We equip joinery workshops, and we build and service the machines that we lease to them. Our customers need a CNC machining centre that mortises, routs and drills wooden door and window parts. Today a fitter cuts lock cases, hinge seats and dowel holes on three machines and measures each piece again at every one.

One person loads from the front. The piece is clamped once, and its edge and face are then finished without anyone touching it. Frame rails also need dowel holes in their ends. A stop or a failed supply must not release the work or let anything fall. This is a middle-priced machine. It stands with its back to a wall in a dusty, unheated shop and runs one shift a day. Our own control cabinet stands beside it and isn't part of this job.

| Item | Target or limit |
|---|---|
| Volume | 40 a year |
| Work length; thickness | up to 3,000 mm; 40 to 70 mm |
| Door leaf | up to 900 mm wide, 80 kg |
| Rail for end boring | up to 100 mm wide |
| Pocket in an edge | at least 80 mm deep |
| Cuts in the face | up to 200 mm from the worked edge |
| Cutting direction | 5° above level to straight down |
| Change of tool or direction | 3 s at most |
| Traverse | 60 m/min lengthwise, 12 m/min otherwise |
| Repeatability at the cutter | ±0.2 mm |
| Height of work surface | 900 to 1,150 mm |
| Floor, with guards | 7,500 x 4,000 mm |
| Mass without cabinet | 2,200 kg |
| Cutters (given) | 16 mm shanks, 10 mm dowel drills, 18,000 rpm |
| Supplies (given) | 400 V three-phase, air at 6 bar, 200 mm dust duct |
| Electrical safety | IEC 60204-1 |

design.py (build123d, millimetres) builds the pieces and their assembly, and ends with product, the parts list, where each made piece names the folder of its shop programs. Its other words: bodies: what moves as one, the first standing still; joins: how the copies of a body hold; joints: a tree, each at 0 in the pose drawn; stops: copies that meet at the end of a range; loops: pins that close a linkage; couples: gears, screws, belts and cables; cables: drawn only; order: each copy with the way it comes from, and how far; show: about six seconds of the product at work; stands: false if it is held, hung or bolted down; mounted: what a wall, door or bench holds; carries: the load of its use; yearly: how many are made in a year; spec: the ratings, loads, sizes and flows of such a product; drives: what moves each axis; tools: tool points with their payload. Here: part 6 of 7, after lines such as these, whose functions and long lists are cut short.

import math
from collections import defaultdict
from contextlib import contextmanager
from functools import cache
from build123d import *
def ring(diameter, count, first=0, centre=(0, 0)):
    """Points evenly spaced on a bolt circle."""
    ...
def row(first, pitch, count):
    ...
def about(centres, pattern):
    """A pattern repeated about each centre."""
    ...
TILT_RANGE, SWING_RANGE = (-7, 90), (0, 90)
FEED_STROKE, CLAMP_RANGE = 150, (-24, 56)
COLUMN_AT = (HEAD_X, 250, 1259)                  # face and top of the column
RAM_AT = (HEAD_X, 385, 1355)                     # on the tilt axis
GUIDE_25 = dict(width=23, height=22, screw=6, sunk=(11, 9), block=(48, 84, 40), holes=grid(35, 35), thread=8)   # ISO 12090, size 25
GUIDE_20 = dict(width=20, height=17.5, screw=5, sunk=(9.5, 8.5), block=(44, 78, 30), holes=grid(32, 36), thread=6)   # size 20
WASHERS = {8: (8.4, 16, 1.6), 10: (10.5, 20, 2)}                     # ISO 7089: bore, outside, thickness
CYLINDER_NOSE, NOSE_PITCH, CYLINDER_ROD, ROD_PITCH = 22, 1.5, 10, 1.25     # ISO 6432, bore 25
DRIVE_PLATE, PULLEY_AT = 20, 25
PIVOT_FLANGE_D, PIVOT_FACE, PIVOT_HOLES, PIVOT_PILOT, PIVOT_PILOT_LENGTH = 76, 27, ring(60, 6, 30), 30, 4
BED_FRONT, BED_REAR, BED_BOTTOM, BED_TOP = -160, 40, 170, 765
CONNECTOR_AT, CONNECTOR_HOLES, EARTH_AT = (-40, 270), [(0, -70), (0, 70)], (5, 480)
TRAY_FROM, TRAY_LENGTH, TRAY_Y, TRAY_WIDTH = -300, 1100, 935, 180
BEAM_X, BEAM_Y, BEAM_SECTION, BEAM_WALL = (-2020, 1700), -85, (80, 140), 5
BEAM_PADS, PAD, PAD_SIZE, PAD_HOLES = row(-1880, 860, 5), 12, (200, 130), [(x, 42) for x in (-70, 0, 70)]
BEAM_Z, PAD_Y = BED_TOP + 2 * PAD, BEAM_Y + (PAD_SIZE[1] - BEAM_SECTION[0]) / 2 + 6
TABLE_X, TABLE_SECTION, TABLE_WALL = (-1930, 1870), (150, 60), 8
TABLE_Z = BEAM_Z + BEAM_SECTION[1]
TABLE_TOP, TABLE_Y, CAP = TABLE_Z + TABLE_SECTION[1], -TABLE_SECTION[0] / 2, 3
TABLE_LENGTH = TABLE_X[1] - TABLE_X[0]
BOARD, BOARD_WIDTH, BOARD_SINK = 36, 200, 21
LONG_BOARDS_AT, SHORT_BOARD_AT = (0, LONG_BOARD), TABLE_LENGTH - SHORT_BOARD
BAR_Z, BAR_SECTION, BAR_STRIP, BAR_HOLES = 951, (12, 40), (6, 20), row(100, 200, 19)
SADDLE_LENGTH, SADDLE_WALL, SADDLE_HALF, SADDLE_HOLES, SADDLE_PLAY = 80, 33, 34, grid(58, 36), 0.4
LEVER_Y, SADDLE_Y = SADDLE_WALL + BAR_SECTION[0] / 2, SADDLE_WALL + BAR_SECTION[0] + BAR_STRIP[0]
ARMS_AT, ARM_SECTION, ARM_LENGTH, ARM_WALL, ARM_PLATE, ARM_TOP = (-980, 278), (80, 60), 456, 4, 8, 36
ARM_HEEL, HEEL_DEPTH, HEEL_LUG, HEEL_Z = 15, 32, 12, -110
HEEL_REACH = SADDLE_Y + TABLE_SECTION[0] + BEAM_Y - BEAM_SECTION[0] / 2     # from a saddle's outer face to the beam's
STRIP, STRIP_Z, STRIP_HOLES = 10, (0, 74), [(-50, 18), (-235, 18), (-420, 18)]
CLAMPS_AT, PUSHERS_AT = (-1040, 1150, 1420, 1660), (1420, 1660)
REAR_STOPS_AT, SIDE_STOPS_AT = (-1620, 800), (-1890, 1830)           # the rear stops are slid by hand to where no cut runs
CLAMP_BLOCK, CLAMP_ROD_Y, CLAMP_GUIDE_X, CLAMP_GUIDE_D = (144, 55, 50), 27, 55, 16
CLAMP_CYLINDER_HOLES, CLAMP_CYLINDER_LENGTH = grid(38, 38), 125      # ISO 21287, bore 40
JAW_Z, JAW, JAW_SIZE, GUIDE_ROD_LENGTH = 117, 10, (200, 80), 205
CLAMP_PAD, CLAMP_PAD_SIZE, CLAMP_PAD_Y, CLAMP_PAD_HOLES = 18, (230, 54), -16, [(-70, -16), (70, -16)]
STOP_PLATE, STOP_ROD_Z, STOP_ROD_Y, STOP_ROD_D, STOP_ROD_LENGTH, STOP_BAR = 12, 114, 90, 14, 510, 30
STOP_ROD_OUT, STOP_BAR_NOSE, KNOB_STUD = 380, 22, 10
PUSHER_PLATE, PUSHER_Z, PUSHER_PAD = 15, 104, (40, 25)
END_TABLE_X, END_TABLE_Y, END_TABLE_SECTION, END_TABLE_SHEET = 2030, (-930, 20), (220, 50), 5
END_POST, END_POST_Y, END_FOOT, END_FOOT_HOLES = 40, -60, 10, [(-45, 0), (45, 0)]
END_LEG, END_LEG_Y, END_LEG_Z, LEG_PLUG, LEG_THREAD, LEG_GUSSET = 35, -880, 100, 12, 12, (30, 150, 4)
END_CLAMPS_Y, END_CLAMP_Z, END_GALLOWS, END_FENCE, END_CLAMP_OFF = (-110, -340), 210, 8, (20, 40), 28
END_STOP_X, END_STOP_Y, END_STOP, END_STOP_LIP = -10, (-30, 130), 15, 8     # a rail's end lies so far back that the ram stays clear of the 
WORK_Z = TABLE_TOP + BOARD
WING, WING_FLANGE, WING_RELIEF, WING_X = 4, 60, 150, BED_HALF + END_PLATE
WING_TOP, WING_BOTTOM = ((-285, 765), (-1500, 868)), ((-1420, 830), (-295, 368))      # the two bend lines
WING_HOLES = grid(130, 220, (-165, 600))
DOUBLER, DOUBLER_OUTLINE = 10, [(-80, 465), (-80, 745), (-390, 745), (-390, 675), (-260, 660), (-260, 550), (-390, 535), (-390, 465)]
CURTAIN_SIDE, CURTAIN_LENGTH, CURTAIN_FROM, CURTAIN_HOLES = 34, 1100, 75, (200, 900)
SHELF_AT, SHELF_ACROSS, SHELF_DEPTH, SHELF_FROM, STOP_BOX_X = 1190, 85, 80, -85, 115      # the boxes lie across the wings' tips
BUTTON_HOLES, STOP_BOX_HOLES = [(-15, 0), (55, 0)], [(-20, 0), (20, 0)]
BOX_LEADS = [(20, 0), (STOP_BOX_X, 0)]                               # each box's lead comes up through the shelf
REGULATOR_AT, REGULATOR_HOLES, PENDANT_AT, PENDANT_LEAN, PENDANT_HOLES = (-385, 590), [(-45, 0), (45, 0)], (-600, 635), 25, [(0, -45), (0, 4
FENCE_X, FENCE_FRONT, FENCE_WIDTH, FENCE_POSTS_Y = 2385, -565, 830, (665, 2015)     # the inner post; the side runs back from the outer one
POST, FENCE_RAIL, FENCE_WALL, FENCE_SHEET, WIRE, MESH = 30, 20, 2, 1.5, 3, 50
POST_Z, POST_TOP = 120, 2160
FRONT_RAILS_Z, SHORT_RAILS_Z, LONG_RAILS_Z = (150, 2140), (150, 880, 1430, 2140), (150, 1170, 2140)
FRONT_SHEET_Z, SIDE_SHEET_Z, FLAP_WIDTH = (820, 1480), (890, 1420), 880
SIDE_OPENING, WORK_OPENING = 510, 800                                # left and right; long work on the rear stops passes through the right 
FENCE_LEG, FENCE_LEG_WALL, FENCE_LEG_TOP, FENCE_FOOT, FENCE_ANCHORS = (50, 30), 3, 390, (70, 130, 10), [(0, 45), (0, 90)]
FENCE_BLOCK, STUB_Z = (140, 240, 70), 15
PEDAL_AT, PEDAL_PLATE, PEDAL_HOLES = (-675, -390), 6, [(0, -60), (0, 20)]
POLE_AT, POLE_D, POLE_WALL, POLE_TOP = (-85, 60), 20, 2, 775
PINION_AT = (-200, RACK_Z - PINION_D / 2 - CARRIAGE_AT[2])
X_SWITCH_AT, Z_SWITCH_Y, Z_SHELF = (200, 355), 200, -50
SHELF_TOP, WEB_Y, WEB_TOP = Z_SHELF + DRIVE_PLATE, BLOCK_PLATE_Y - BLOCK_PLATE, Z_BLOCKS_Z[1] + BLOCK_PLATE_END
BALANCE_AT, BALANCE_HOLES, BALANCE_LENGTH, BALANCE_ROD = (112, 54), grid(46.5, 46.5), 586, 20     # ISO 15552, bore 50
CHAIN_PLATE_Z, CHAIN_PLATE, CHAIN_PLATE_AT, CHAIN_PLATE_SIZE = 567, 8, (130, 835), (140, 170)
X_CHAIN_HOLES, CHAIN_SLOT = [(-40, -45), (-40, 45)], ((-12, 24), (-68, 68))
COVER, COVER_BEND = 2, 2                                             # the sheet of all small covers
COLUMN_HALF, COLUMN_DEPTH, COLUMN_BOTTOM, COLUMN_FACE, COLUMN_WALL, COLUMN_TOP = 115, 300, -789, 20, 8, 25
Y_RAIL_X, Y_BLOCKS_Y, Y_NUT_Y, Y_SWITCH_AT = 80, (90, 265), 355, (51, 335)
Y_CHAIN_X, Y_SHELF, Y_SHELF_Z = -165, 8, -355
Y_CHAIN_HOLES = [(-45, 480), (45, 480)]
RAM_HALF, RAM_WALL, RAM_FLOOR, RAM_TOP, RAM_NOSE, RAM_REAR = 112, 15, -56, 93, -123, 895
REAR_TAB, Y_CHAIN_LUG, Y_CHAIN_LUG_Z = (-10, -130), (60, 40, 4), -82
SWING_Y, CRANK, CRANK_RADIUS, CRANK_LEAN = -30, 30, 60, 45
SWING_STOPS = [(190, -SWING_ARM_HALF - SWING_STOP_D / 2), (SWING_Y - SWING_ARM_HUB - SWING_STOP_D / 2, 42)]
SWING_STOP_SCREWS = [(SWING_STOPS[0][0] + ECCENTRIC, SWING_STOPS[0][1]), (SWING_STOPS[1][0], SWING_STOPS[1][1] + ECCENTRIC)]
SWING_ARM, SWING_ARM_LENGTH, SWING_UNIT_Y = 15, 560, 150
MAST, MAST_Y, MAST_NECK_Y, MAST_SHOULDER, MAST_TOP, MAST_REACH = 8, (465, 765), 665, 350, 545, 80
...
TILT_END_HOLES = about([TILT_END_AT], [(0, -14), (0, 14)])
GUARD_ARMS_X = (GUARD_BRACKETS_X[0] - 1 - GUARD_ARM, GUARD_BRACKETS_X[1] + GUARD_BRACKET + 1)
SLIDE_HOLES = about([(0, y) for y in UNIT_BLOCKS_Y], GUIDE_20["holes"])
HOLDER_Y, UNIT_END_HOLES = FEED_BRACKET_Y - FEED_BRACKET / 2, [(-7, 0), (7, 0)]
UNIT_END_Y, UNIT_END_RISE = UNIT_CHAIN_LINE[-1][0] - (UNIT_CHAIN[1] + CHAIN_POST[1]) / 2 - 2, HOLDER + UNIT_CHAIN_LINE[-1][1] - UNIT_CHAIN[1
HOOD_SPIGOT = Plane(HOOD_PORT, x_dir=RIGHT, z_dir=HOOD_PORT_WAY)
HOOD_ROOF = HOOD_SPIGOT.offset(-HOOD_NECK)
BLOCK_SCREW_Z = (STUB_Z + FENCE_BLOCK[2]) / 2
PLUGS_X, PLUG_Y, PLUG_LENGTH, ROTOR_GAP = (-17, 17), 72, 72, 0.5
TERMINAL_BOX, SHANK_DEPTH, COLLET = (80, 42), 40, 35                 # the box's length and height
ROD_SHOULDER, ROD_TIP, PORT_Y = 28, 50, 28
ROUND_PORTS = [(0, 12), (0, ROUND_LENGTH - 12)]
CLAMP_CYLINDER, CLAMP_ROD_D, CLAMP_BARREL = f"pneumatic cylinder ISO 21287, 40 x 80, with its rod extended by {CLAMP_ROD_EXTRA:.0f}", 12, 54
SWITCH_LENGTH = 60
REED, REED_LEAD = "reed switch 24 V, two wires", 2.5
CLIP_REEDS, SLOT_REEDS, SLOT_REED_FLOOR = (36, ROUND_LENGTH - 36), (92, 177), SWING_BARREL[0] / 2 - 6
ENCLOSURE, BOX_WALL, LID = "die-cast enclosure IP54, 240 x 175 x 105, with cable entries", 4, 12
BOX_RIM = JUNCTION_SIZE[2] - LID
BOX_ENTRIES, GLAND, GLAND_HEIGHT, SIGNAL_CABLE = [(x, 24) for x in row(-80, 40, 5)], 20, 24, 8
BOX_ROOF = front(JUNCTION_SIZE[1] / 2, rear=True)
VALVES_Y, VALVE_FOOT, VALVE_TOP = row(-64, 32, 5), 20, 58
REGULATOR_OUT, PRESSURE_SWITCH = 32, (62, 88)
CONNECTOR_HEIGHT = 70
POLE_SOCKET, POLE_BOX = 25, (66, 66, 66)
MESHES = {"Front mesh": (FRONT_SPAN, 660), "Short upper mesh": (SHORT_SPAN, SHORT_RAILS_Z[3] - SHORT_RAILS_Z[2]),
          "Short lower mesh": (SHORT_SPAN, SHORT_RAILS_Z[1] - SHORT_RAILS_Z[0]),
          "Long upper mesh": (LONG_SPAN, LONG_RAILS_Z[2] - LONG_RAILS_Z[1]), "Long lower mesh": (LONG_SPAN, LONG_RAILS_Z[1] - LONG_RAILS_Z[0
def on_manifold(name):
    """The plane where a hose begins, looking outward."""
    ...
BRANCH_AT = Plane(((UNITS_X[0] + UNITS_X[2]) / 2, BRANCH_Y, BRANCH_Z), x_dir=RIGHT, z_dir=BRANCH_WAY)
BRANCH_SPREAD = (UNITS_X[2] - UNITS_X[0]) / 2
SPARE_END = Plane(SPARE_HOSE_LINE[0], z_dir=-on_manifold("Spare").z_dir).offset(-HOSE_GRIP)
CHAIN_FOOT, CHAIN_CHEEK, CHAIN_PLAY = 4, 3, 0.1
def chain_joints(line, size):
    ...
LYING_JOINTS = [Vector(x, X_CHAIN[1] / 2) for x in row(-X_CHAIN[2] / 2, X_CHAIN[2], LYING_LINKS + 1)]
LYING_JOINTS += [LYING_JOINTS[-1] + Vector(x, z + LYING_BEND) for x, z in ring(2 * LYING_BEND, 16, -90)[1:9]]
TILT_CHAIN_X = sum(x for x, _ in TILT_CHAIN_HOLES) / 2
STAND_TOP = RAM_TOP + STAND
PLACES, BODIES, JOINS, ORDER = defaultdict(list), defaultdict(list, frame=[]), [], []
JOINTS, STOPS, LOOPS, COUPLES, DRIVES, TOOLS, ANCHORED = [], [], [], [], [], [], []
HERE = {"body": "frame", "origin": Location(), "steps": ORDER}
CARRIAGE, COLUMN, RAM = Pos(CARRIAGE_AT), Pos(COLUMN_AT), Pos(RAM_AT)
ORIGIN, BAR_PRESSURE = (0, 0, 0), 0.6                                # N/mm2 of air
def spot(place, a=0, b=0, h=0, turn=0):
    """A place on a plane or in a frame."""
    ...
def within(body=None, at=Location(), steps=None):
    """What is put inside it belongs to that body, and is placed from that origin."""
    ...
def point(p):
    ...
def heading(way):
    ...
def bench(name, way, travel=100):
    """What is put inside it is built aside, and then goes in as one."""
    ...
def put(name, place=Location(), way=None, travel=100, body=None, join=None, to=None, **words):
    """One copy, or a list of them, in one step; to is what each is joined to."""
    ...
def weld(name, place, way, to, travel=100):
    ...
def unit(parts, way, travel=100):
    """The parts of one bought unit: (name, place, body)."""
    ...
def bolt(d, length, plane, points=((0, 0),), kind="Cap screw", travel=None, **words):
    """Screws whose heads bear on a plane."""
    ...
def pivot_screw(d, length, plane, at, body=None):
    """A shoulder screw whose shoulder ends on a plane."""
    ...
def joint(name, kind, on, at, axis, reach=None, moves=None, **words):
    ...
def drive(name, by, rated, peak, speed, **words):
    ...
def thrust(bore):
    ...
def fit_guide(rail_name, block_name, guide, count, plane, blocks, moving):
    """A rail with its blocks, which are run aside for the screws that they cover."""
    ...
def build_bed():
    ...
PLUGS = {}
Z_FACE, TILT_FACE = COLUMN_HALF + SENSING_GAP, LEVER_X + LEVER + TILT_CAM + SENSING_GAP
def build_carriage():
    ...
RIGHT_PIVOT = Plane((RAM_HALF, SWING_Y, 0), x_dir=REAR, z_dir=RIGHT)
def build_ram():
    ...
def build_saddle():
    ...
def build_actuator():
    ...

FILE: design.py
def build_guard():
    with within("guard", Pos(0, *GUARD_AT)):
        with bench("guard", (0, -1, 1), 200):
            weld("Guard arm", [side(x) for x in GUARD_ARMS_X], DOWN, put("Guard plate"))
        pivot_screw(10, 10, side(GUARD_BRACKETS_X[0], left=True), (0, 0), "saddle")
        pivot_screw(10, 10, side(GUARD_BRACKETS_X[1] + GUARD_BRACKET), (0, 0), "saddle")
        joint("guard", "hinge", "saddle", (GUARD_BRACKETS_X[1], 0, 0), RIGHT, (-75, 10))
    put("Guard bow", side(BOW_X), UP, 400, "bow")
    pivot_screw(12, 12, side(BOW_X + BOW + 1, left=True), turned_over([BOW_REAR])[0])
    pivot_screw(10, 10, side(BOW_X, left=True), turned_over([BOW_FRONT])[0], "bow")
    joint("bow", "hinge", "ram", (BOW_X, *BOW_REAR), RIGHT, (-5, 35))
    LOOPS.append({"between": ["bow", "guard"], "at": point((BOW_X, *BOW_FRONT)), "axis": heading(RIGHT)})


# ---------------------------------------------------------------- Tool units
SPINDLES = {"Router": (ROUTER_BODY, ROUTER_BIT, 3300), "Drill": (DRILL_BODY, DRILL_BIT, 750)}     # watts at 18,000 rpm
SPINDLE_SPEED = 18000


def fit_hose(name, clip_name, spigot, on):
    """A hose with a clip on its cuff."""
    with bench("hose", spigot.z_dir, HOSE_GRIP + 10):
        tube = put(name, join="press", to=on)
        put(clip_name, spigot, -spigot.z_dir, HOSE_GRIP + 10, join="clamp", to=tube)
    return tube


def fit_round_cylinder(plane, moving, wall, reeds=False):
    """An ISO 6432 cylinder, screwed into a wall by its nose and locked, and the slide of its rod."""
    pair = unit([("Round barrel", plane), ("Round rod", plane, moving)], -plane.z_dir, ROD_TIP + 10)
    put("Nose nut", plane.offset(wall), plane.z_dir, ROD_TIP + 2 - wall)
    joint(moving, "slide", HERE["body"], plane.origin, plane.z_dir, (0, FEED_STROKE))
    drive(moving, pair, thrust(25) - thrust(CYLINDER_ROD), thrust(25), 300)
    with within(at=plane):
        PLUGS[moving] = [(HERE["body"], point((x, PORT_Y, -z)), heading(FRONT)) for x, z in ROUND_PORTS]
        if reeds:
            put("Clip switch", [Pos(0, 0, -z) for z in CLIP_REEDS], REAR, 28, join="snap", to=pair[0])
            PLUGS[f"{moving} reeds"] = [(HERE["body"], point((0, 22, -z)), heading(FRONT)) for z in CLIP_REEDS]


def fit_hood(n, hose_name, brush):
    with within(f"feed {n}"):
        with bench("hood", FRONT, 220):
            back = put("Hood back")
            sides = [weld("Hood side", side(x), way, back) for x, way in ((-HOOD_HALF, LEFT), (HOOD_HALF - HOOD_WALL, RIGHT))]
            spigot = weld("Hood spigot", HOOD_ROOF, HOOD_ROOF.z_dir, weld("Hood roof", Location(), UP, (back, *sides), 150))
            if brush:
                put("Hood brush", way=FRONT)
                bolt(4, 10, side(HOOD_HALF), BRUSH_HOLES, "Button screw")
                bolt(4, 10, side(-HOOD_HALF, left=True), turned_over(BRUSH_HOLES), "Button screw")
        bolt(5, 12, front(-HOOD_WALL), HOOD_HOLES, travel=130)
        fit_hose(hose_name, "Unit clip", HOOD_SPIGOT, spigot)


def build_unit(n, kind, base):
    """A feed slide with its spindle and its chain, on a plate of thickness base."""
    carrier, feed, rotor, (body, bit, watts) = HERE["body"], f"feed {n}", f"spindle {n}", SPINDLES[kind]
    fit_guide("Feed rail", "Feed block", GUIDE_20, UNIT_RAIL_HOLES, Plane((0, UNIT_RAIL_FROM, UNIT_BASE), x_dir=REAR, z_dir=UP), [y - UNIT_RAIL_FROM for y in UNIT_BLOCKS_Y], feed)
    put("Feed bracket", front(FEED_BRACKET_Y), UP)
    bolt(6, 25, level(UNIT_BASE - base, down=True), turned_over(FEED_BRACKET_HOLES))
    fit_round_cylinder(Plane((0, FEED_BRACKET_Y, FEED_Z), x_dir=DOWN if carrier == "saddle" else UP, z_dir=FRONT), feed, FEED_BRACKET, reeds=True)
    holder = Plane((0, HOLDER_Y, FEED_BRACKET_TOP)) if carrier == "saddle" else Plane((-FEED_BRACKET_HALF, HOLDER_Y, HOLDER_SIDE_Z), x_dir=UP, z_dir=LEFT)
    post_top = Plane(holder.from_local_coords((0, UNIT_END_Y, UNIT_END_RISE)), x_dir=FRONT, z_dir=holder.z_dir)
    with within(feed):
        with bench("feed slide", [(0, -25, 0), (0, 0, 100)]):
            slide = put("Feed slide", level(SLIDE_TOP - SLIDE))
            weld("Feed lug", spot(front(SLIDE_LENGTH), 0, FEED_Z), UP, slide)
            weld("Chain post" if carrier == "saddle" else "Swing chain post", post_top, post_top.z_dir, slide)
        bolt(5, 12, level(SLIDE_TOP - SLIDE_SINK), SLIDE_HOLES)
        put("Rod nut", spot(front(SLIDE_LENGTH - FEED_LUG), 0, FEED_Z), [(0, -11, 0), (0, 0, 170)])
        pair = unit([(f"{kind} stator", Location()), (f"{kind} rotor", front(0), rotor)], UP, 150)
        bolt(6, 25, level(SLIDE_TOP - SLIDE, down=True), turned_over(SPINDLE_HOLES), travel=80)
        collet = put(f"{kind} collet", front(0), FRONT, 40, rotor)
        tool = put(f"{kind} bit", front(0), FRONT, 60, rotor, "clamp", collet)
        joint(rotor, "hinge", feed, ORIGIN, FRONT)
        torque = watts / (SPINDLE_SPEED * math.pi / 30)
        drive(rotor, pair, torque, 1.5 * torque, SPINDLE_SPEED * 6)
        TOOLS.append({"on": tool, "at": point((0, -bit[1], 0)), "payload_kg": 1})
        entry, way = ((0, body[2] - 60), FRONT) if carrier == "saddle" else ((5 - body[0] / 2, body[2] - 85), RIGHT)
        PLUGS[rotor] = [(feed, point((*entry, body[1] / 2 + TERMINAL_BOX[1] / 2)), heading(way))]
    with within(at=holder):
        put("Chain holder", way=UP)
        bolt(5, 20, level(HOLDER), HOLDER_HOLES)
        with within(at=level(HOLDER)):
            put("Unit chain", way=UP, travel=30)
            bolt(4, 10, level(2), HOLDER_CHAIN_HOLES, "Button screw", 40)
            CHAIN_FRAMES[rotor] = HERE["origin"]
    with within(feed, post_top):
        put("Unit chain end", way=UP, travel=30)
        bolt(4, 12, level(CHAIN_FOOT), UNIT_END_HOLES, "Button screw", 40)


CHAIN_FRAMES = {}
SWING_HOOD = Pos(SWING_TOOL_X, SWING_Y + SWING_UNIT_Y, 0)
SWING_UNIT = SWING_HOOD * Rot(0, 90, 0)


def build_swing_arm():
    face = RIGHT_PIVOT.offset(PIVOT_FACE)
    stops = put("Swing stop", [spot(side(RAM_HALF), *at, turn=90 * k) for k, at in enumerate(SWING_STOPS)], RIGHT, 30)
    bolt(10, 55, side(RAM_HALF + SWING_STOP_LENGTH), SWING_STOP_SCREWS)
    with within("swing arm"):
        with bench("swing unit", RIGHT, 60):
            arm = put("Swing arm", face)
            with within(at=SWING_UNIT):
                build_unit(4, "Router", SWING_ARM)
        bolt(8, 30, face.offset(SWING_ARM), PIVOT_HOLES)
    with within(at=SWING_HOOD):
        fit_hood(4, "Right hood hose", brush=True)
    STOPS.extend({"joint": "swing", "at": end, "between": [arm, stop]} for end, stop in zip(SWING_RANGE, stops))


def build_saddle_units():
    for n, (x, kind) in enumerate(zip(UNITS_X, ("Router", "Drill", "Router")), 1):
        with within(at=Pos(x, UNIT_Y, 0)):
            build_unit(n, kind, TRAY)
            if kind == "Router":
                fit_hood(n, "Left hood hose", brush=n == 1)
    with bench("Y piece", BRANCH_AT.z_dir, 150):
        branch = put("Hose branch")
        for x in (-BRANCH_SPREAD, BRANCH_SPREAD):
            with within(at=spot(BRANCH_AT, x) * level(-BRANCH_LENGTH, down=True).location):
                fit_hose("Leg cuff", "Unit clip", Plane.XY, branch)
    bolt(6, 12, side(STAY_X + STAY + 3), STAY_HOLES)
    fit_hose("Branch hose", "Branch clip", BRANCH_AT, branch)


# ---------------------------------------------------------------- Boxes, chains and hoses of the head
JUNCTION = Plane((0, *JUNCTION_AT), x_dir=REAR, z_dir=RIGHT)


def dress_ram():
    with within(at=spot(level(RAM_TOP), *VALVES_AT)):
        put("Valve block", way=RIGHT, travel=400)
        bolt(5, 25, level(VALVE_FOOT), VALVE_HOLES)
    with within(at=JUNCTION):
        put("Junction box", way=UP)
        bolt(5, 12, level(BOX_WALL), JUNCTION_HOLES, travel=110)
        put("Distribution board", level(PCB_Z), UP)
        bolt(3, 8, level(PCB_Z + PCB), PCB_HOLES, travel=100)
        put("Cable gland", [spot(BOX_ROOF, *p) for p in turned_over(BOX_ENTRIES)], BOX_ROOF.z_dir, 20)
        put("Junction lid", level(BOX_RIM), UP, 30)
        bolt(4, 20, level(JUNCTION_SIZE[2]), LID_HOLES)
    with bench("manifold", UP, 300):
        with within(at=MANIFOLD):
            spigots = {"Main": put("Manifold drum")}
            weld("Manifold bottom", level(DRUM_BOTTOM - DUCT_SHEET), DOWN, spigots["Main"])
            for name, (bore, _) in MANIFOLD_PORTS.items():
                spigots[name] = weld("Unit stub" if bore == UNIT_HOSE else "Branch stub", port(name), port(name).z_dir, spigots["Main"])
        weld("Manifold foot", level(MAST_TOP), DOWN, weld("Manifold gusset", front(GUSSET_Y + GUSSET), RIGHT, spigots["Main"]))
    bolt(8, 16, level(MAST_TOP + MANIFOLD_FOOT), MANIFOLD_HOLES, "Hexagon bolt", 24)
    for name, clip_name in (("Right", "Unit clip"), ("Main", "Main clip"), ("Rear", "Branch clip"), ("Spare", "Branch clip")):
        tube = fit_hose(f"{name} hose", clip_name, on_manifold(name), spigots[name])
    put("Spare band", SPARE_END, -SPARE_END.z_dir, 80, join="clamp", to=tube)
    put("Spare cap", SPARE_END, -SPARE_END.z_dir, 40, join="press", to=tube)     # it slips in, and the band draws the hose tight
    put("Tilt chain", way=[(0, 0, 60), (-100, 0, 0)])
    bolt(6, 16, level(STAND_TOP + CHAIN_FOOT), TILT_CHAIN_HOLES)
    with within("saddle"):
        put("Tilt chain end", side(TILT_POST_X + TILT_POST[0]), UP, 60)
        bolt(6, 16, side(TILT_POST_X, left=True), turned_over(TILT_END_HOLES), "Countersunk screw")


X_CHAIN_AT = CARRIAGE * Pos(*CHAIN_PLATE_AT, CHAIN_PLATE_Z + CHAIN_PLATE)
Y_CHAIN_AT = COLUMN * Pos(Y_CHAIN_X)
Y_END_AT = RAM * Plane((Y_CHAIN_X, RAM_REAR + DRIVE_PLATE + Y_CHAIN_LUG[0], Y_CHAIN_LUG_Z), x_dir=UP, z_dir=REAR).location
LYING_CHAIN_AT = Pos(LYING_CHAIN_X, TRAY_Y, COVER)


def fit_long_chains():
    with within("column", Y_CHAIN_AT):
        put("Y chain", way=LEFT, travel=160)
        bolt(6, 12, level(Y_SHELF_Z + CHAIN_FOOT), Y_CHAIN_HOLES, travel=60)
    with within("ram", Y_END_AT):
        put("Y chain end", way=UP, travel=60)
        bolt(6, 10, level(CHAIN_FOOT), [(0, x) for x, _ in Y_END_HOLES], "Button screw", 60)
    with within("carriage", X_CHAIN_AT):
        put("X chain", way=[(0, 0, 4), (200, 0, 0)])
        bolt(6, 12, level(CHAIN_FOOT), X_CHAIN_HOLES, travel=60)
    trays = tuple(put("Chain tray", Pos(x, TRAY_Y), REAR) for x in row(TRAY_FROM, TRAY_LENGTH, 2))
    ANCHORED.extend(trays)
    put("Lying chain", LYING_CHAIN_AT, UP, join="rests", to=trays)     # the tray's anchor also holds its foot


# ---------------------------------------------------------------- Beam, table and workholding
def build_table():
    with bench("beam", [(0, 0, 40), (0, -500, 0)]):
        beam = put("Beam", Pos(BEAM_X[0], BEAM_Y, BEAM_Z + BEAM_SECTION[1] / 2))
        weld("Beam foot", [spot(level(BEAM_Z - PAD), x, PAD_Y) for x in BEAM_PADS], DOWN, beam)
        middle = (TABLE_Y, TABLE_Z + TABLE_SECTION[1] / 2)
        tube = weld("Table tube", Pos(TABLE_X[0], *middle), UP, beam)
        for name, ends, at, to in (("Beam cap", BEAM_X, (BEAM_Y, BEAM_Z + BEAM_SECTION[1] / 2), beam), ("Table cap", TABLE_X, middle, tube)):
            weld(name, spot(side(ends[0] - CAP), *at), LEFT, to)
            weld(name, spot(side(ends[1]), *at), RIGHT, to)
    points = about([(x, PAD_Y) for x in BEAM_PADS], PAD_HOLES)
    put("Beam washer", [spot(level(BEAM_Z), *p) for p in points], UP, 10)
    bolt(10, 25, level(BEAM_Z + WASHERS[10][2]), points, "Hexagon bolt")
    for face in (front(-TABLE_SECTION[0]), front(0, rear=True)):
        start = Plane((TABLE_X[0], face.origin.Y, BAR_Z), x_dir=RIGHT, z_dir=face.z_dir)
        put("Bar strip", start, face.z_dir, 20)
        put("Guide bar", start.offset(BAR_STRIP[0]), face.z_dir, 20)
        bolt(8, 30, start.offset(BAR_STRIP[0] + BAR_SECTION[0]), [(x, 0) for x in BAR_HOLES], "Countersunk screw")
    for name, x in [("Long board", at) for at in LONG_BOARDS_AT] + [("Short board", SHORT_BOARD_AT)]:
        put(name, Pos(TABLE_X[0] + x, -TABLE_SECTION[0], TABLE_TOP), UP, 50)
    floor, points = level(TABLE_TOP + BOARD - BOARD_SINK), [(TABLE_X[0] + x, TABLE_Y) for x in BOARD_SCREWS]
    put("Board washer", [spot(floor, *p) for p in points], UP, 30)
    bolt(8, 25, floor.offset(WASHERS[8][2]), points, travel=50)


def build_arm(_):
    with bench("arm", FRONT):
        plate = put("Arm plate", front(0))
        arm = weld("Support arm", Location(), FRONT, plate)
        weld("Arm heel", side(-ARM_HEEL / 2), DOWN, (plate, arm), 200)
    bolt(6, 25, front(-ARM_PLATE), SADDLE_HOLES, travel=ARM_LENGTH + 30)
    bolt(8, 16, front(HEEL_REACH - 16), [(0, HEEL_Z)], "Set screw", 120)
    put("Wear strip", side(ARM_SECTION[0] / 2), RIGHT, 30)
    bolt(6, 25, side(ARM_SECTION[0] / 2 + STRIP), STRIP_HOLES, "Countersunk screw")
    put("Strip nut", [spot(side(ARM_SECTION[0] / 2 - ARM_WALL, left=True), *p) for p in turned_over(STRIP_HOLES)], LEFT, 15)


def build_clamp(n):
    jaw, top = f"clamp {n}", CLAMP_BLOCK[2] / 2
    with bench("clamp", FRONT, 150):
        put("Clamp block")
        place = spot(level(-top), *CLAMP_PISTON)
        pair = unit([("Clamp barrel", place), ("Clamp piston", place, jaw)], DOWN, 170)
        bolt(6, 60, level(top), about([CLAMP_PISTON], CLAMP_CYLINDER_HOLES))
        with within(jaw):
            with bench("jaw", UP, GUIDE_ROD_LENGTH):
                put("Clamp jaw", level(JAW_Z))
                put("Clamp rod", [spot(level(JAW_Z), *p) for p in CLAMP_GUIDES], DOWN, 20)
                bolt(8, 25, level(JAW_Z + JAW), CLAMP_GUIDES, "Countersunk screw")
                put("Clamp pad", level(JAW_Z - CLAMP_PAD), DOWN, 20)
                bolt(4, 25, level(JAW_Z + JAW), turned_over(CLAMP_PAD_HOLES), "Wood screw")
            bolt(8, 25, level(JAW_Z + JAW), [CLAMP_PISTON], "Countersunk screw")
    bolt(6, 70, front(-CLAMP_BLOCK[1]), SADDLE_HOLES)
    joint(jaw, "slide", "frame", (*CLAMP_PISTON, 0), UP, CLAMP_RANGE)
    drive(jaw, pair, thrust(40) - thrust(CLAMP_ROD_D), thrust(40), 100)
    PLUGS[jaw] = [("frame", point((CLAMP_BARREL / 2, CLAMP_PISTON[1] + 17, -top - z)), heading(LEFT)) for z in (9, CLAMP_CYLINDER_LENGTH - 9)]


def fit_pad(plane, moving):
    put("Rod nut", plane.offset(ROD_SHOULDER + 1), plane.z_dir, 25, moving)
    put("Pusher pad", plane.offset(ROD_SHOULDER + 6), plane.z_dir, 25, moving)


def build_pusher(n):
    put("Pusher upright", front(0), FRONT)
    bolt(6, 30, front(-PUSHER_PLATE), SADDLE_HOLES)
    nose = Plane((0, -PUSHER_PLATE, PUSHER_Z), x_dir=RIGHT, z_dir=REAR)
    fit_round_cylinder(nose, f"pusher {n}", PUSHER_PLATE)
    fit_pad(nose, f"pusher {n}")


def build_rear_stop(_):
    put("Rear stop", front(0), FRONT, 30)
    bolt(6, 30, front(-STOP_PLATE), SADDLE_HOLES)


def build_side_stop(n):
    with bench("side stop", FRONT, 150):
        weld("Stop bar", Pos(0, 0, STOP_ROD_Z), REAR, put("Stop upright", front(0)))
    bolt(6, 30, front(-STOP_PLATE), SADDLE_HOLES)
    out = RIGHT if n == 1 else LEFT
    tip = Plane((out[0] * STOP_ROD_OUT, STOP_ROD_Y, STOP_ROD_Z), z_dir=-Vector(out))
    put("Stop rod", tip, out, STOP_ROD_LENGTH - STOP_ROD_OUT + STOP_BAR)
    put("Stop knob", tip, out, 30)
    put("Clamp lever", Plane((0, STOP_ROD_Y + STOP_ROD_D / 2, STOP_ROD_Z), x_dir=out, z_dir=REAR), REAR, 30)


def on_bar(x, rear):
    return Location((x, SADDLE_Y if rear else -TABLE_SECTION[0] - SADDLE_Y, BAR_Z), 180 * rear)


def build_workholding():
    kinds = ((build_arm, ARMS_AT, False), (build_pusher, PUSHERS_AT, False), (build_clamp, CLAMPS_AT, True),
             (build_rear_stop, REAR_STOPS_AT, True), (build_side_stop, SIDE_STOPS_AT, True))
    places = [on_bar(x, rear) for _, xs, rear in kinds for x in xs]
    put("Bar saddle", places, RIGHT, TABLE_LENGTH + SADDLE_LENGTH)
    put("Clamp lever", [place * Plane((0, LEVER_Y, -BAR_SECTION[1] / 2), x_dir=LEFT, z_dir=DOWN).location for place in places], DOWN, 30)
    with within(at=Pos(END_TABLE_X, 0, WORK_Z)):
        build_end_table()
    for build, xs, rear in kinds:
        for n, x in enumerate(xs, 1):
            with within(at=on_bar(x, rear)):
                build(n)


END_CLAMPS = ("end clamp", "front end clamp")


def build_end_table():
    with bench("end table", UP, 50):
        top = put("End table")
        weld("End fence", Pos(END_FENCE_X), UP, top)
        weld("End gallows", [Pos(0, y) for y in END_CLAMPS_Y], RIGHT, top, 200)
        weld("End stop", side(END_STOP_X), DOWN, top)
        z = BED_TOP + PAD - WORK_Z
        weld("End foot", Pos(0, END_POST_Y, z), DOWN, weld("End post", Pos(0, END_POST_Y, z + END_FOOT), DOWN, top))
        with within(at=Pos(0, END_LEG_Y)):
            leg = weld("End leg", level(END_LEG_Z + LEG_PLUG - WORK_Z), DOWN, top)
            weld("Leg plug", level(END_LEG_Z - WORK_Z), DOWN, leg)
            for s in (-1, 1):
                gusset = Plane((-s * LEG_GUSSET[2] / 2, s * END_LEG / 2, -END_TABLE_SHEET), x_dir=(0, s, 0), z_dir=(s, 0, 0))
                weld("Leg gusset", gusset, (0, s, 0), (top, leg))
            with bench("foot", DOWN, 60):
                put("Leg foot", level(-WORK_Z))
                put("Leg nut", level(END_LEG_Z - WORK_Z, down=True), UP, 60)
    bolt(10, 20, level(z + END_FOOT), about([(0, END_POST_Y)], END_FOOT_HOLES), "Hexagon bolt")
    for name, y in zip(END_CLAMPS, END_CLAMPS_Y):
        nose = Plane((END_CLAMP_X, y, END_CLAMP_Z), x_dir=LEFT, z_dir=DOWN)
        fit_round_cylinder(nose, name, END_GALLOWS)
        fit_pad(nose, name)


# ---------------------------------------------------------------- Wings, fences and pedal
def build_wing(name, s):
    """s is 1 where the wing's flanges point to the right."""
    with bench("wing", (0, 0, -s)):
        sheet = put(name)
        weld("Wing doubler", level(-DOUBLER * (s > 0)), (0, 0, -s), sheet)
        with within(at=spot(on_flange(WING_TOP, SHELF_AT, s * SHELF_ACROSS), turn=90 * s)):
            weld("Button shelf" if s > 0 else "Stop shelf", Location(), UP, sheet)
            put("Button box", level(WING), UP)
            if s < 0:
                put("Stop button", spot(level(WING), STOP_BOX_X), UP)
            bolt(5, 16, level(0, down=True), BUTTON_HOLES + STOP_SCREWS * (s < 0), "Button screw")
            PLUGS[f"{name} buttons"] = [("frame", point((*at, WING)), heading(UP)) for at in BOX_LEADS]
        with within(at=on_flange(WING_BOTTOM, CURTAIN_AT, s * CURTAIN_ACROSS)):
            put("Light curtain", way=UP)
            bolt(5, 12, level(-WING, down=True), [(x, 0) for x in CURTAIN_HOLES], "Button screw")
            PLUGS[f"{name} curtain"] = [("frame", point((CURTAIN_LENGTH, 0, CURTAIN_SIDE / 2)), heading(LEFT))]
        if s > 0:
            put("Filter regulator", spot(level(WING), *REGULATOR_AT), UP, 120)
            put("Pendant", spot(level(WING), *PENDANT_AT, turn=PENDANT_LEAN), UP)
            bolt(5, 12, level(0, down=True), turned_over(about([REGULATOR_AT], REGULATOR_HOLES)), "Button screw")
            bolt(5, 16, level(0, down=True), turned_over(PENDANT_SCREWS), "Button screw")
    bolt(10, 25, level(0, down=s > 0).offset(DOUBLER), [(y, -s * z) for y, z in WING_HOLES], "Hexagon bolt")

def build_fence(s):
    """s is -1 on the left. Each panel has its outer face toward its own -y."""
    inner, corner = (Location((s * x, FENCE_FRONT)) for x in (FENCE_X, FENCE_X + FENCE_WIDTH))
    side_posts = [Location((corner.position.X, y, 0), s * 90) for y in FENCE_POSTS_Y]
    with bench("fence", (s, 0, 0)):
        posts = [put("Side post", corner * Pos(0, 0, POST_Z))]
        panels = ((corner, inner, 0, "Front", FRONT_RAILS_Z, FRONT_SPAN), (corner, side_posts[0], 90 * s, "Short", SHORT_RAILS_Z, SHORT_SPAN),
                  (*side_posts, 90 * s, "Long", LONG_RAILS_Z, LONG_SPAN))
        for a, b, turn_by, kind, heights, width in panels:
            near, outward = posts[-1 if kind == "Long" else 0], (b.position - a.position).normalized()
            frame = Location((a.position + b.position) / 2, turn_by)
            rails = weld(f"{kind} rail", [frame * spot(side(-width / 2), 0, z) for z in heights], outward, near)
            posts.append(weld("Front post" if kind == "Front" else "Side post", b * Pos(0, 0, POST_Z), outward, tuple(rails)))
            with within(at=frame):
                for name, to, z, up in ((f"{kind} lower mesh", rails[:2], heights[0], 1), (f"{kind} upper mesh", rails[:-3:-1], heights[-1], -1)):
                    name, to = ("Front mesh", to[:1]) if kind == "Front" else (name, to)
                    weld(name, spot(front(-FENCE_RAIL / 2), 0, z + up * MESHES[name][1] / 2), FRONT, (*to, near, posts[-1]))
                if kind == "Front":
                    weld("Front sheet", front(-POST / 2), FRONT, (near, posts[-1]))
                if kind == "Short":
                    sheet, opening = ("Flap sheet", WORK_OPENING) if s > 0 else ("Side sheet", SIDE_OPENING)
                    weld(sheet, spot(front(FENCE_SHEET / 2), s * opening / 2), REAR, (rails[1], rails[2], posts[-1]))
                if kind == "Short" and s > 0:
                    put("Work flap", Pos((FLAP_WIDTH - width) / 2 + 5, 0, heights[2]), REAR, 40, join="clamp", to=rails[2])
        ahead = Pos(0, -(POST + FENCE_LEG[1]) / 2)
        weld("Fence leg", inner * ahead, FRONT, posts[1])
        for place, post in zip(side_posts, posts[2:]):
            with within(at=place * ahead):
                ANCHORED.append(weld("Fence foot", Location(), DOWN, weld("Fence leg", level(FENCE_FOOT[2]), FRONT, post)))
        with within(at=corner * Rot(0, 0, 90 - 90 * s)):
            weld("Post stub", level(STUB_Z), DOWN, posts[0])
            ANCHORED.append(put("Fence block", way=DOWN))
            bolt(8, 16, side(POST / 2 + 16), [(0, BLOCK_SCREW_Z)], "Set screw", 60)
        put("Post cap", [place * Pos(0, 0, POST_TOP) for place in (corner, *side_posts)], UP, 20, join="press", to=posts[:1] + posts[2:])


def build_pedal():
    with bench("pedal", FRONT):
        plate = put("Pedal plate")
        weld("Pedal pole", Pos(*POLE_AT, PEDAL_PLATE), UP, plate)
        put("Pedal", level(PEDAL_PLATE), UP)
        bolt(6, 16, level(0, down=True), turned_over(PEDAL_HOLES), "Countersunk screw")
        with within(at=Pos(*POLE_AT, POLE_TOP - POLE_SOCKET)):
            put("Pole button", way=UP, travel=40)
            bolt(5, 12, front(POLE_D / 2 + 12, rear=True), [(0, -12)], "Set screw", 30)


CONNECTOR = Plane((-WING_X, *CONNECTOR_AT), x_dir=REAR, z_dir=LEFT)
EARTH = Plane((-WING_X, *EARTH_AT), x_dir=FRONT, z_dir=LEFT)     # on a spot that is left unpainted


def build_machine():
    build_bed()
    with within("carriage", CARRIAGE):
        build_carriage()
    with within("ram", RAM), bench("ram", UP, 200):
        build_ram()
    with within("column", COLUMN):
        bolt(6, 30, level(-COLUMN_TOP, down=True), turned_over(about(Y_BLOCKS, GUIDE_25["holes"])), travel=50)
        bolt(8, 40, level(-COLUMN_TOP, down=True), turned_over(Y_NUT_SCREWS))
    with within("ram", RAM):
        with within("saddle"):
            build_saddle()
        with within("actuator", Pos(TRUNNION_AT)):
            build_actuator()
        build_guard()
        dress_ram()
        with within("saddle"):
            build_saddle_units()
        build_swing_arm()
    fit_long_chains()
    build_table()
    build_workholding()
    put("Base connector", CONNECTOR, LEFT)
    bolt(6, 16, CONNECTOR.offset(6), CONNECTOR_HOLES)
    put("Earth lug", EARTH, LEFT, 10)
    bolt(8, 12, EARTH.offset(2), kind="Hexagon bolt")
    for name, s in (("Left wing", 1), ("Right wing", -1)):
        with within(at=side(-s * (WING_X + WING))):
            build_wing(name, s)
    for s in (-1, 1):
        build_fence(s)
    with within(at=Pos(PEDAL_AT)):
        build_pedal()


build_machine()


# ================================================================ Cables, air tubes and the free lengths of the dust hoses
CABLES, ORANGE, GREEN, SIGNAL, AIR, BLACK_CABLE = [], "#d9641e plastic", "#3f9b4a plastic", "#6d6f70 plastic", "#2d62b8 plastic", "black rubber"
POWER_CABLE, FEEDBACK_CABLE, CONTROL_CABLE, SWITCH_CABLE, AIR_MAIN, AIR_TUBE = 11, 8, 6, 4, 8, 6     # 4 x 2.5 mm2 screened, with a brake pair; 4 pairs
FLOOR = Location()


def route(body, frame, points, across=None, first=None, last=None):
    """Stations on one body: its name, a point, the way on, and the direction in which a bundle's lanes lie."""
    points = [(frame * Pos(p)).position for p in points]
    ways = [(b - a).normalized() for a, b in zip(points, points[1:])]
    turned = [None if v is None else (frame * Pos(v)).position - frame.position for v in (first, last, *(across if isinstance(across, list) else [across] * len(points)))]
    ways = [turned[0] or ways[0], *((a + b).normalized() for a, b in zip(ways, ways[1:])), turned[1] or ways[-1]]
    return [(body, p, way.normalized(), lanes) for p, way, lanes in zip(points, ways, turned[2:])]


def through_chain(body, frame, plane, line, size, across):
    joints = [plane.from_local_coords(p) for p in chain_joints(line, size)]
    stations = route(body, frame, joints, across)
    return stations[:-2:2] + stations[-1:]


def backward(stations):
    return [(body, p, -way, lanes) for body, p, way, lanes in stations[::-1]]


def in_lane(stations, lane, tier=0):
    """The stations of one cable of a bundle, so far across it and so far over its middle."""
    moved = []
    for body, p, way, lanes in stations:
        over = way.cross(lanes).normalized()
        moved.append((body, p + over.cross(way) * lane + over * tier, way, None))
    return moved


def swept(body, frame, corners, radius, across=None):
    """Stations along straight runs, with an arc at each corner; a bundle's lanes turn with it."""
    points = [(frame * Pos(p)).position for p in corners]
    lanes = across and (frame * Pos(across)).position - frame.position
    ways = [(b - a).normalized() for a, b in zip(points, points[1:])]
    stations = [(body, points[0], ways[0], lanes)]
    for corner, u, v in zip(points[1:], ways, ways[1:]):
        angle, axis = u.get_angle(v), Axis(ORIGIN, u.cross(v))
        arm = u.cross(axis.direction) * radius
        centre = corner - u * radius * math.tan(math.radians(angle / 2)) - arm
        turns = (0, angle / 2, angle) if angle > 50 else (0, angle)
        stations += [(body, centre + arm.rotate(axis, a), u.rotate(axis, a), lanes and lanes.rotate(axis, a)) for a in turns]
        lanes = stations[-1][3]
    return [*stations, (body, points[-1], ways[-1], lanes)]


def plug(name, k=0):
    body, at, way = PLUGS[name][k]
    return [(body, Vector(at), Vector(way), None)]


def into(name, k, frame, corners, lead, radius):
    """Round some corners, and with a straight lead into a plug."""
    (body, at, way, _), = plug(name, k)
    return swept(body, FLOOR, [*((frame * Pos(p)).position for p in corners), at - way * lead, at], radius)


def cable(d, finish, *legs):
    CABLES.append({"d": d, "finish": finish, "through": [[body, [round(c, 1) for c in p], [round(c, 3) for c in way]] for leg in legs for body, p, way, _ in leg]})


# The trunk: from the base connector along the floor, through the X chain and the Y chain.
# Between the two it hangs free in a loop 1,400 long, whose ends the Z stroke holds 150 to 460 apart
SOCKET_X, LOOP_X, RISER_Y, BEND = -WING_X - CONNECTOR_HEIGHT / 2, -29, Y_CHAIN_LINE[-1][0] + COLUMN_AT[1] - RAM_AT[1], 40
TO_TRAY = route("frame", FLOOR, [(SOCKET_X, 5, 270), (SOCKET_X, 110, 262), (-2285, 330, 130), (-2290, 620, 22), (-2200, 850, 18), (-1950, TRAY_Y, 18), (-500, TRAY_Y, 18), (-150, TRAY_Y, 29)],
                [UP, UP, (-1, 0, 1), LEFT, (-1, 1, 0), REAR, REAR, REAR], REAR, RIGHT)
IN_TRAY = route("frame", LYING_CHAIN_AT, [(p.X, 0, p.Y) for p in LYING_JOINTS[:LYING_LINKS:LYING_LINKS - 1] + LYING_JOINTS[LYING_LINKS:]], REAR)
IN_X_CHAIN = backward(through_chain("carriage", X_CHAIN_AT, Plane.XZ, X_CHAIN_LINE, X_CHAIN, REAR))[:-1]
DROP_X, DROP_Y, DROP_Z = CHAIN_PLATE_AT[0] + sum(CHAIN_SLOT[0]) / 2, CHAIN_PLATE_AT[1], CHAIN_PLATE_Z + CHAIN_PLATE + X_CHAIN_LINE[0][1]
OFF_X_CHAIN = (swept("carriage", CARRIAGE, [(190, DROP_Y, DROP_Z), (DROP_X, DROP_Y, DROP_Z), (DROP_X, DROP_Y, 150), (80, DROP_Y, 150)], 47, REAR)
               + swept("carriage", CARRIAGE, [(72, DROP_Y, 150), (LOOP_X, DROP_Y, 150), (LOOP_X, 620, 150)], 95, REAR))
TRUNK = TO_TRAY + IN_TRAY + IN_X_CHAIN + OFF_X_CHAIN
TO_RAM = (swept("column", Y_CHAIN_AT, [(0, 400, -470), (0, 400, Y_CHAIN_LINE[0][1]), (0, *Y_CHAIN_LINE[0])], 50, LEFT)[:-1]
          + through_chain("column", Y_CHAIN_AT, Plane.YZ, Y_CHAIN_LINE, Y_CHAIN, LEFT)[:-1]
          + route("ram", RAM, [(Y_CHAIN_X, RISER_Y, z) for z in (Y_CHAIN_LUG_Z, 20)], LEFT))
IN_TILT_CHAIN = (swept("ram", RAM, [(TILT_CHAIN_X, 720, 128), (TILT_CHAIN_X, 566, 128), (TILT_CHAIN_X, 560, 180)], 45, RIGHT)
                 + through_chain("ram", RAM, side(TILT_CHAIN_X), TILT_CHAIN_LINE, TILT_CHAIN, RIGHT)[1:])
ROUND_SWING = swept("ram", RAM, [(128, 370, 112), (128, 320, 112), (132, 200, 150), (134, 160, 150)], 60, DOWN)
ROUND_SWING += swept("swing arm", RAM, [(138, 140, 150), (144, 85, 150), (168, 85, 52), (168, 420, 52)], 48, DOWN)


def lay_trunk():
    for k, (d, finish) in enumerate(((POWER_CABLE, ORANGE), (FEEDBACK_CABLE, GREEN))):
        tier, plugs_x = 13 * k - 6.5, PINION_AT[0] - PLUG_Y
        cable(d, finish, in_lane(TRUNK, 39, tier), into("x", k, CARRIAGE, [(-110, 540, 150), (plugs_x, 430, 140 - 14 * k), (plugs_x, 200 - 30 * k, 140 - 14 * k)], 78 + 30 * k, BEND))
        cable(d, finish, in_lane(TRUNK, -52, tier), into("z", 1 - k, CARRIAGE, [(60, 540, 145), (198 + 34 * k, 440, 60)], 90, BEND))
        cable(d, finish, in_lane(TRUNK + TO_RAM, -26, tier), into("y", 1 - k, RAM, [(0, RISER_Y - tier, 130), (38 + 34 * k, RISER_Y - tier, 320), (38 + 34 * k, 880, 320)], 40, BEND))
        cable(d, finish, in_lane(TRUNK + TO_RAM, 26, tier), into("tilt", k, RAM, [(-175, RISER_Y - tier, 220)], 335, BEND))
    for n, (lane, tier) in enumerate(((13, -6.5), (13, 6.5), (0, -6.5), (-13, -6.5)), 1):
        name, riser = f"spindle {n}", (Y_CHAIN_X - lane, RISER_Y - tier)
        chain_way = through_chain("saddle" if n < 4 else "swing arm", CHAIN_FRAMES[name], Plane.YZ, UNIT_CHAIN_LINE, UNIT_CHAIN, None)
        over_screws = [(0, UNIT_END_Y + s * (CHAIN_POST[1] / 2 + 2), UNIT_CHAIN_LINE[-1][1] + 2) for s in (0, -1)]
        chain_way += route(f"feed {n}", CHAIN_FRAMES[name], over_screws)
        if n < 4:
            x, z = TILT_CHAIN_X + 13 * n - 26, 150 - 13 * n
            way = (swept("ram", RAM, [(*riser, 40), (*riser, z), (x, RISER_Y - 15, z), (x, 800, 128)], BEND) + in_lane(IN_TILT_CHAIN, 13 * n - 26, 6)
                   + route("saddle", RAM, [(-300 + 4 * n, 470 + 14 * n, 70), (UNITS_X[n - 1] + 30, 620, 52)], last=(-1, 2, -0.4)) + chain_way + plug(name))
        else:
            way = (swept("ram", RAM, [(*riser, 40), (*riser, 112), (128, RISER_Y, 112), (128, 900, 112)], BEND) + ROUND_SWING + chain_way
                   + into(name, 0, RAM, [(186, 400, 124), (188, 335, 116)], 76, BEND))
        cable(POWER_CABLE, ORANGE, in_lane(TRUNK + TO_RAM, lane, tier), way)
    # In the box, the control's cable runs on to the terminal of the inputs, and half of its cores to that of the calls
    (x, z), edge = BOX_ENTRIES[4], PCB_SIZE[0] / 2
    inputs, calls = ((edge + 6, s * SIDE_TERMINALS_Y, z - 2) for s in (1, -1))
    cable(SIGNAL_CABLE, SIGNAL, in_lane(TRUNK + TO_RAM, 0, 6.5), into_box(4, [(Y_CHAIN_X, RISER_Y, 150), (20, RISER_Y, 410)], inside=[(x, 66, z), (edge + 7, 40, z + 4), inputs]))
    cable(5, SIGNAL, route("ram", RAM * JUNCTION.location, [inputs, (edge + 10, 0, z), calls]))
    cable(AIR_MAIN, AIR, in_lane(TRUNK + TO_RAM, -13, 6.5),
          swept("ram", RAM, [(Y_CHAIN_X + 13, RISER_Y - 8, 40), (Y_CHAIN_X + 13, RISER_Y - 8, 132), (130, RISER_Y - 15, 132), (130, 850, 132), (70, 740, 103), (70, 670, 103)], 30))
    for s in (-1, 1):
        cable(AIR_MAIN, AIR, in_lane(TRUNK, -39, s * 6.5), swept("carriage", CARRIAGE, [(10 + s * 30, 540, 140), (s * 140, 470, 90), (s * 140, 145, SHELF_TOP + 18),
                                                                                   (s * BALANCE_AT[0], 112, SHELF_TOP + 16), (s * BALANCE_AT[0], 86, SHELF_TOP + 16)], 30))
    cable(SWITCH_CABLE, BLACK_CABLE, in_lane(TRUNK, -61, 5), into("x switch", 0, CARRIAGE, [(90, 560, 160), (X_SWITCH_AT[0], 470, 215)], 170, 20))
    cable(SWITCH_CABLE, BLACK_CABLE, in_lane(TRUNK, -61, -5), into("z switch", 0, CARRIAGE, [(100, 550, 150), (215, 460, 190)], 38, 20))
    cable(SWITCH_CABLE, BLACK_CABLE, in_lane(TRUNK, -58, 0), into("y switch", 0, COLUMN, [(Y_SWITCH_AT[0], 310, z) for z in (-420, -170)], 50, 20))


def into_box(k, corners, shift=(0, 0), inside=None):
    """Round some corners on the ram, and down through a gland of the junction box to the board.

    shift: a lead's place among several; inside: its way in the box, if its terminal isn't under the gland."""
    x, z = BOX_ENTRIES[k]
    gland = [JUNCTION.from_local_coords(p) for p in ((x, 152, z), *(inside or [(x, JUNCTION_SIZE[1] / 2 - 12, z), (x, PCB_SIZE[1] / 2, PCB_Z + PCB + 5)]))]
    return swept("ram", RAM, [Vector(p) + Vector(*shift, shift[1]) for p in (*corners, *gland)], 3 * SIGNAL_CABLE + 2)


def lay_reeds():
    """A lead from the junction box to each end of each cylinder of the head."""
    (port_x, port_y), places = ROOF_PORT_AT, ring(5.4, 6)
    for k, back in enumerate(CLIP_REEDS):
        for n, x in enumerate(UNITS_X, 1):
            lane, reed_y = 14 * n + 7 * k - 31.5, UNIT_Y + FEED_BRACKET_Y + back
            cable(REED_LEAD, SIGNAL, backward(into_box(3, [(-200, 800 + lane, 112), (-60, 812, 145), (60, 790, 150), (120, 720, 150), (120, 620, 150), (120, 620, 410)], places[2 * n + k - 2])),
                  in_lane(IN_TILT_CHAIN, lane, -13), into(f"feed {n} reeds", k, RAM, [(-290 + 4 * n, 430 + 14 * n + 7 * k, 56), (x + 54, reed_y - 10, 48)], 32, 20))
        cable(REED_LEAD, SIGNAL, backward(into_box(1, [(128, 390, 136 + 4 * k), (124, 445, 136 + 4 * k), (120, 445, 410)], places[k])), in_lane(ROUND_SWING, -24 - 4 * k),
              into("feed 4 reeds", k, RAM, [(170, 480, 82 + 4 * k), (205, 503, 88 + 4 * k)], 66 + 4 * k, 20))
        way = backward(into_box(1, [(port_x, port_y - 8, 40), (port_x, port_y - 8, 410)], places[3 * k + 2]))
        under = into("swing reeds", k, RAM, [way[-1][1] - Vector(RAM_AT) - Vector(0, 0, 10), (port_x, port_y - 8, -34 - 3 * k)], 18 + 8 * k, 10)
        cable(REED_LEAD, SIGNAL, way, [("ram", *station[1:]) for station in under[:-4]], under[-4:])


def lay_head():
    cable(SIGNAL_CABLE, SIGNAL, into_box(2, [(97, 580, 134), (134, 580, 134), (134, 580, 410)]))
    (x, y), z = (ROOF_PORT_AT[0], ROOF_PORT_AT[1] + 8), TILT_SWITCH_AT[1]
    cable(CONTROL_CABLE, BLACK_CABLE, into_box(0, [(TILT_FACE + SWITCH_LENGTH, *TILT_SWITCH_AT), (-55, *TILT_SWITCH_AT), (-55, y, z), (x, y, z), (x, y, 410)]))
    for k, (_, back) in enumerate(ROUND_PORTS):
        for n, x in enumerate(UNITS_X, 1):
            lane, port_y = 14 * n + 7 * k - 31.5, UNIT_Y + FEED_BRACKET_Y + back
            cable(AIR_TUBE, AIR, route("ram", RAM, [(40 + lane, 670, 103), (38 + lane, 760, 106), (-60, 812 + lane, 112), (-200, 800 + lane, 120)], first=REAR), in_lane(IN_TILT_CHAIN, lane, -7),
                  into(f"feed {n}", k, RAM, [(-290 + 4 * n, 430 + 14 * n + 7 * k, 48), (x + PORT_Y + 32, port_y - 10, 40)], 32, 20))
        cable(AIR_TUBE, AIR, route("ram", RAM, [(80 + 7 * k, 470, 103), (95 + 7 * k, 425, 108)], first=FRONT), in_lane(ROUND_SWING, -10 - 7 * k),
              into("feed 4", k, RAM, [(170, 480, 64 + 7 * k), (205, 503, 72 + 8 * k)], 44 + 8 * k, 20))
        x, y = ROOF_PORT_AT[0] + 8 * k - 4, ROOF_PORT_AT[1]
        way = into("swing", 1 - k, RAM, [(x, 470, 106), (x, y, 106), (x, y, 67 - 8 * k), (73 + 6 * k, 375 + 10 * k, 67 - 8 * k)], 23 + 3 * k, 18.5)
        cable(AIR_TUBE, AIR, [("ram", *station[1:]) for station in way[:-4]], way[-4:])


# Behind the beam, and down the bed's left end into the connector
TO_SOCKET = route("frame", FLOOR, [(-2120, -12, 835), (-2240, -14, 825), (-2280, -22, 730), (SOCKET_X, CONNECTOR_AT[0], 420), (SOCKET_X, CONNECTOR_AT[0], 330)], REAR, LEFT, DOWN)


def behind_beam(x, k):
    """From a place along the table to the connector, in lane k."""
    return in_lane(route("frame", FLOOR, [(x, -12, 835), (x - 60, -12, 835)], REAR) + TO_SOCKET, 7.5 * (k % 5) - 15, 7.5 * (k // 5) - 11)


def under_bed(k):
    """Into the connector's front, in lane k."""
    return route("frame", FLOOR, [(SOCKET_X - 16 + 12 * (k % 2), y, 225 + 14 * k) for y in (-170, CONNECTOR_AT[0] - 45)], first=(-0.3, 1, 0), last=REAR)


def lay_table():
    for k in range(2):
        for n, x in enumerate(CLAMPS_AT):
            cable(AIR_TUBE, AIR, backward(into(f"clamp {n + 1}", k, FLOOR, [(x - 130, 15, 838)], 55, 20)), behind_beam(x - 240, 2 * n + k))
        for n, x in enumerate(PUSHERS_AT):
            cable(AIR_TUBE, AIR, backward(into(f"pusher {n + 1}", k, FLOOR, [(x - 250 - 8 * k, -40, 778), (x - 230 - 8 * k, -180, 778)], 150, 30)), behind_beam(x - 400, 8 + 2 * n + k))
        cable(AIR_TUBE, AIR, backward(into("end clamp", k, FLOOR, [(END_TABLE_X - 80, 20, 850), *((END_TABLE_X + 28, 40 + 8 * k, z) for z in (900, 1160))], 122 + 8 * k, 30)), behind_beam(END_TABLE_X - 180, 12 + k))
        corners = [(END_TABLE_X - 70, 32, 850), *((END_TABLE_X + 45, 56 + 8 * k, z) for z in (900, PLUGS["front end clamp"][k][1][2]))]
        cable(AIR_TUBE, AIR, backward(into("front end clamp", k, FLOOR, corners, 70, 30)), behind_beam(END_TABLE_X - 180, 17 + k))
    left, right = (side(s * (WING_X + WING)).location for s in (-1, 1))
    for k in range(3):
        corners = [(-20 + 7 * k, 830, -250), (-20 + 7 * k, 830, -130), (-305, 795, -80 - 8 * k)]
        if k < 2:
            along = [(-350, 750, -80 - 8 * k), (-480, 779, -20 - 8 * k), (-1370, 854, -20 - 8 * k), (-1470, 838, -28 - 8 * k)]
            way = into("Right wing buttons", k, right, corners + along, 38, 20)
        else:
            way = into("Right wing curtain", 0, right, [*corners, (-325, 640, -98), (-325, 380, -98)], 35, 20)
        cable(CONTROL_CABLE, BLACK_CABLE, backward(way), behind_beam(1900, 14 + k))
    corners = [(-250, 275, -12), (-274, 372, 10), (-300, 460, 10), (-299, 590, 10), (-288, 763, 12), (-1370, 855, 12), (-1470, 838, 28)]
    cable(CONTROL_CABLE, BLACK_CABLE, backward(into("Left wing buttons", 0, left, corners, 38, 20)), under_bed(1))
    cable(CONTROL_CABLE, BLACK_CABLE, backward(into("Left wing curtain", 0, FLOOR, [(-2262, -255, 290)], 45, 25)), under_bed(3))
    x, (y, z) = -WING_X + REGULATOR_OUT, REGULATOR_AT
    cable(12, "#b9ab86 plastic", route("frame", FLOOR, [(x, y - 62, z), (x + 8, y - 110, z - 40), (x + 45, y - 70, z - 135), (x + 45, y + 40, z - 260)], first=FRONT), under_bed(4))
    y += sum(PRESSURE_SWITCH) / 2
    cable(SWITCH_CABLE, BLACK_CABLE, route("frame", FLOOR, [(x, y, z - 20), (x + 10, y - 2, z - 70), (x + 45, y - 10, z - 150), (x + 45, y - 12, z - 250)], first=DOWN), under_bed(5))
    turns = [(-WING_X + 66 + 0.8 * k, COIL_AT[0] + (COIL_D / 2 - 9 * (k // 8 % 3)) * math.cos(k * math.pi / 4), COIL_AT[1] + (COIL_D / 2 - 25 - 6 * (k // 8)) * math.sin(k * math.pi / 4)) for k in range(1, 39)]
    cable(9, "#b8b09c plastic", route("frame", FLOOR, [(-WING_X + 20, -629, 696), (-WING_X + 40, -655, 735), *turns[1:], (-2140, -640, 520), (-2150, -400, 330)], first=(0, -1, 2)), under_bed(2))
    lug = tuple(EARTH.from_local_coords((0, -30, 4)))
    cable(CONTROL_CABLE, "#9fb52c plastic", route("frame", FLOOR, [lug, (lug[0] - 10, -10, 330)], first=DOWN, last=DOWN))
    pedal = Pos(PEDAL_AT)
    cable(10, "#2c2a28 plastic", route("frame", pedal, [(0, 150, 35), (0, 215, 14)], first=REAR), route("frame", FLOOR, [(x, y, 5 + 11 * (k in (9, 10, 11, 13))) for k, (x, y) in enumerate(PEDAL_LEAD)] + [(-2310, -270, 40), (-2315, -260, 150)]), under_bed(0))
    cable(SWITCH_CABLE, BLACK_CABLE, swept("frame", pedal, [(POLE_AT[0], POLE_AT[1] + 14, z) for z in (POLE_TOP - POLE_SOCKET, 40)] + [(POLE_AT[0], 120, 40), (-42, 120, 40)], 15))


COIL_AT, COIL_D = (-795, 672), 270
PEDAL_LEAD = [(-735, -64), (-900, 40), (-1080, 0), (-1340, -175), (-1630, -228), (-1840, -125), (-1840, 45), (-1600, 100), (-1440, 20), (-1520, -150), (-1800, -110), (-2000, -130), (-2150, -130), (-2250, -210)]


def lay_hoses():
    """The lengths that flex between the hoses' fixed ends."""
    def end(body, frame, line):
        return route(body, frame, line[-2:])[-1:]

    for n, x in ((1, UNITS_X[0]), (3, UNITS_X[2])):
        leg = route("saddle", RAM * BRANCH_AT.location, [(x - BRANCH_AT.origin.X, 0, -BRANCH_LENGTH - z) for z in (10, HOSE_GRIP)])[:1]
        cable(UNIT_HOSE - 6, HOSE_TAN, end(f"feed {n}", RAM * Pos(x, UNIT_Y), LEFT_HOOD_LINE), backward(leg))
    cable(BRANCH_HOSE - 4, "#cfc8ba plastic", end("saddle", RAM, [(BRANCH_AT.origin.X, y, z) for y, z in BRANCH_HOSE_LINE]), backward(end("ram", RAM, REAR_HOSE_LINE)))
    cable(UNIT_HOSE - 4, HOSE_TAN, end("feed 4", RAM * SWING_HOOD, RIGHT_HOOD_LINE), backward(end("ram", RAM, RIGHT_HOSE_LINE)))


lay_trunk()
lay_head()
lay_reeds()
lay_table()
lay_hoses()

if __name__ == "__main__":
    assembly = Compound(children=[
        *[place * make_bed_shell() for place in PLACES["Bed shell"]],  # Bed shell
        *[place * make_bed_web() for place in PLACES["Bed web"]],  # Bed web
        *[place * make_bed_rib() for place in PLACES["Bed rib"]],  # Bed rib
        *[place * make_skin_rib() for place in PLACES["Skin rib"]],  # Skin rib
        *[place * make_upper_skin() for place in PLACES["Upper skin"]],  # Upper skin
        *[place * make_lower_skin() for place in PLACES["Lower skin"]],  # Lower skin
        *[place * make_skin_band() for place in PLACES["Skin band"]],  # Skin band
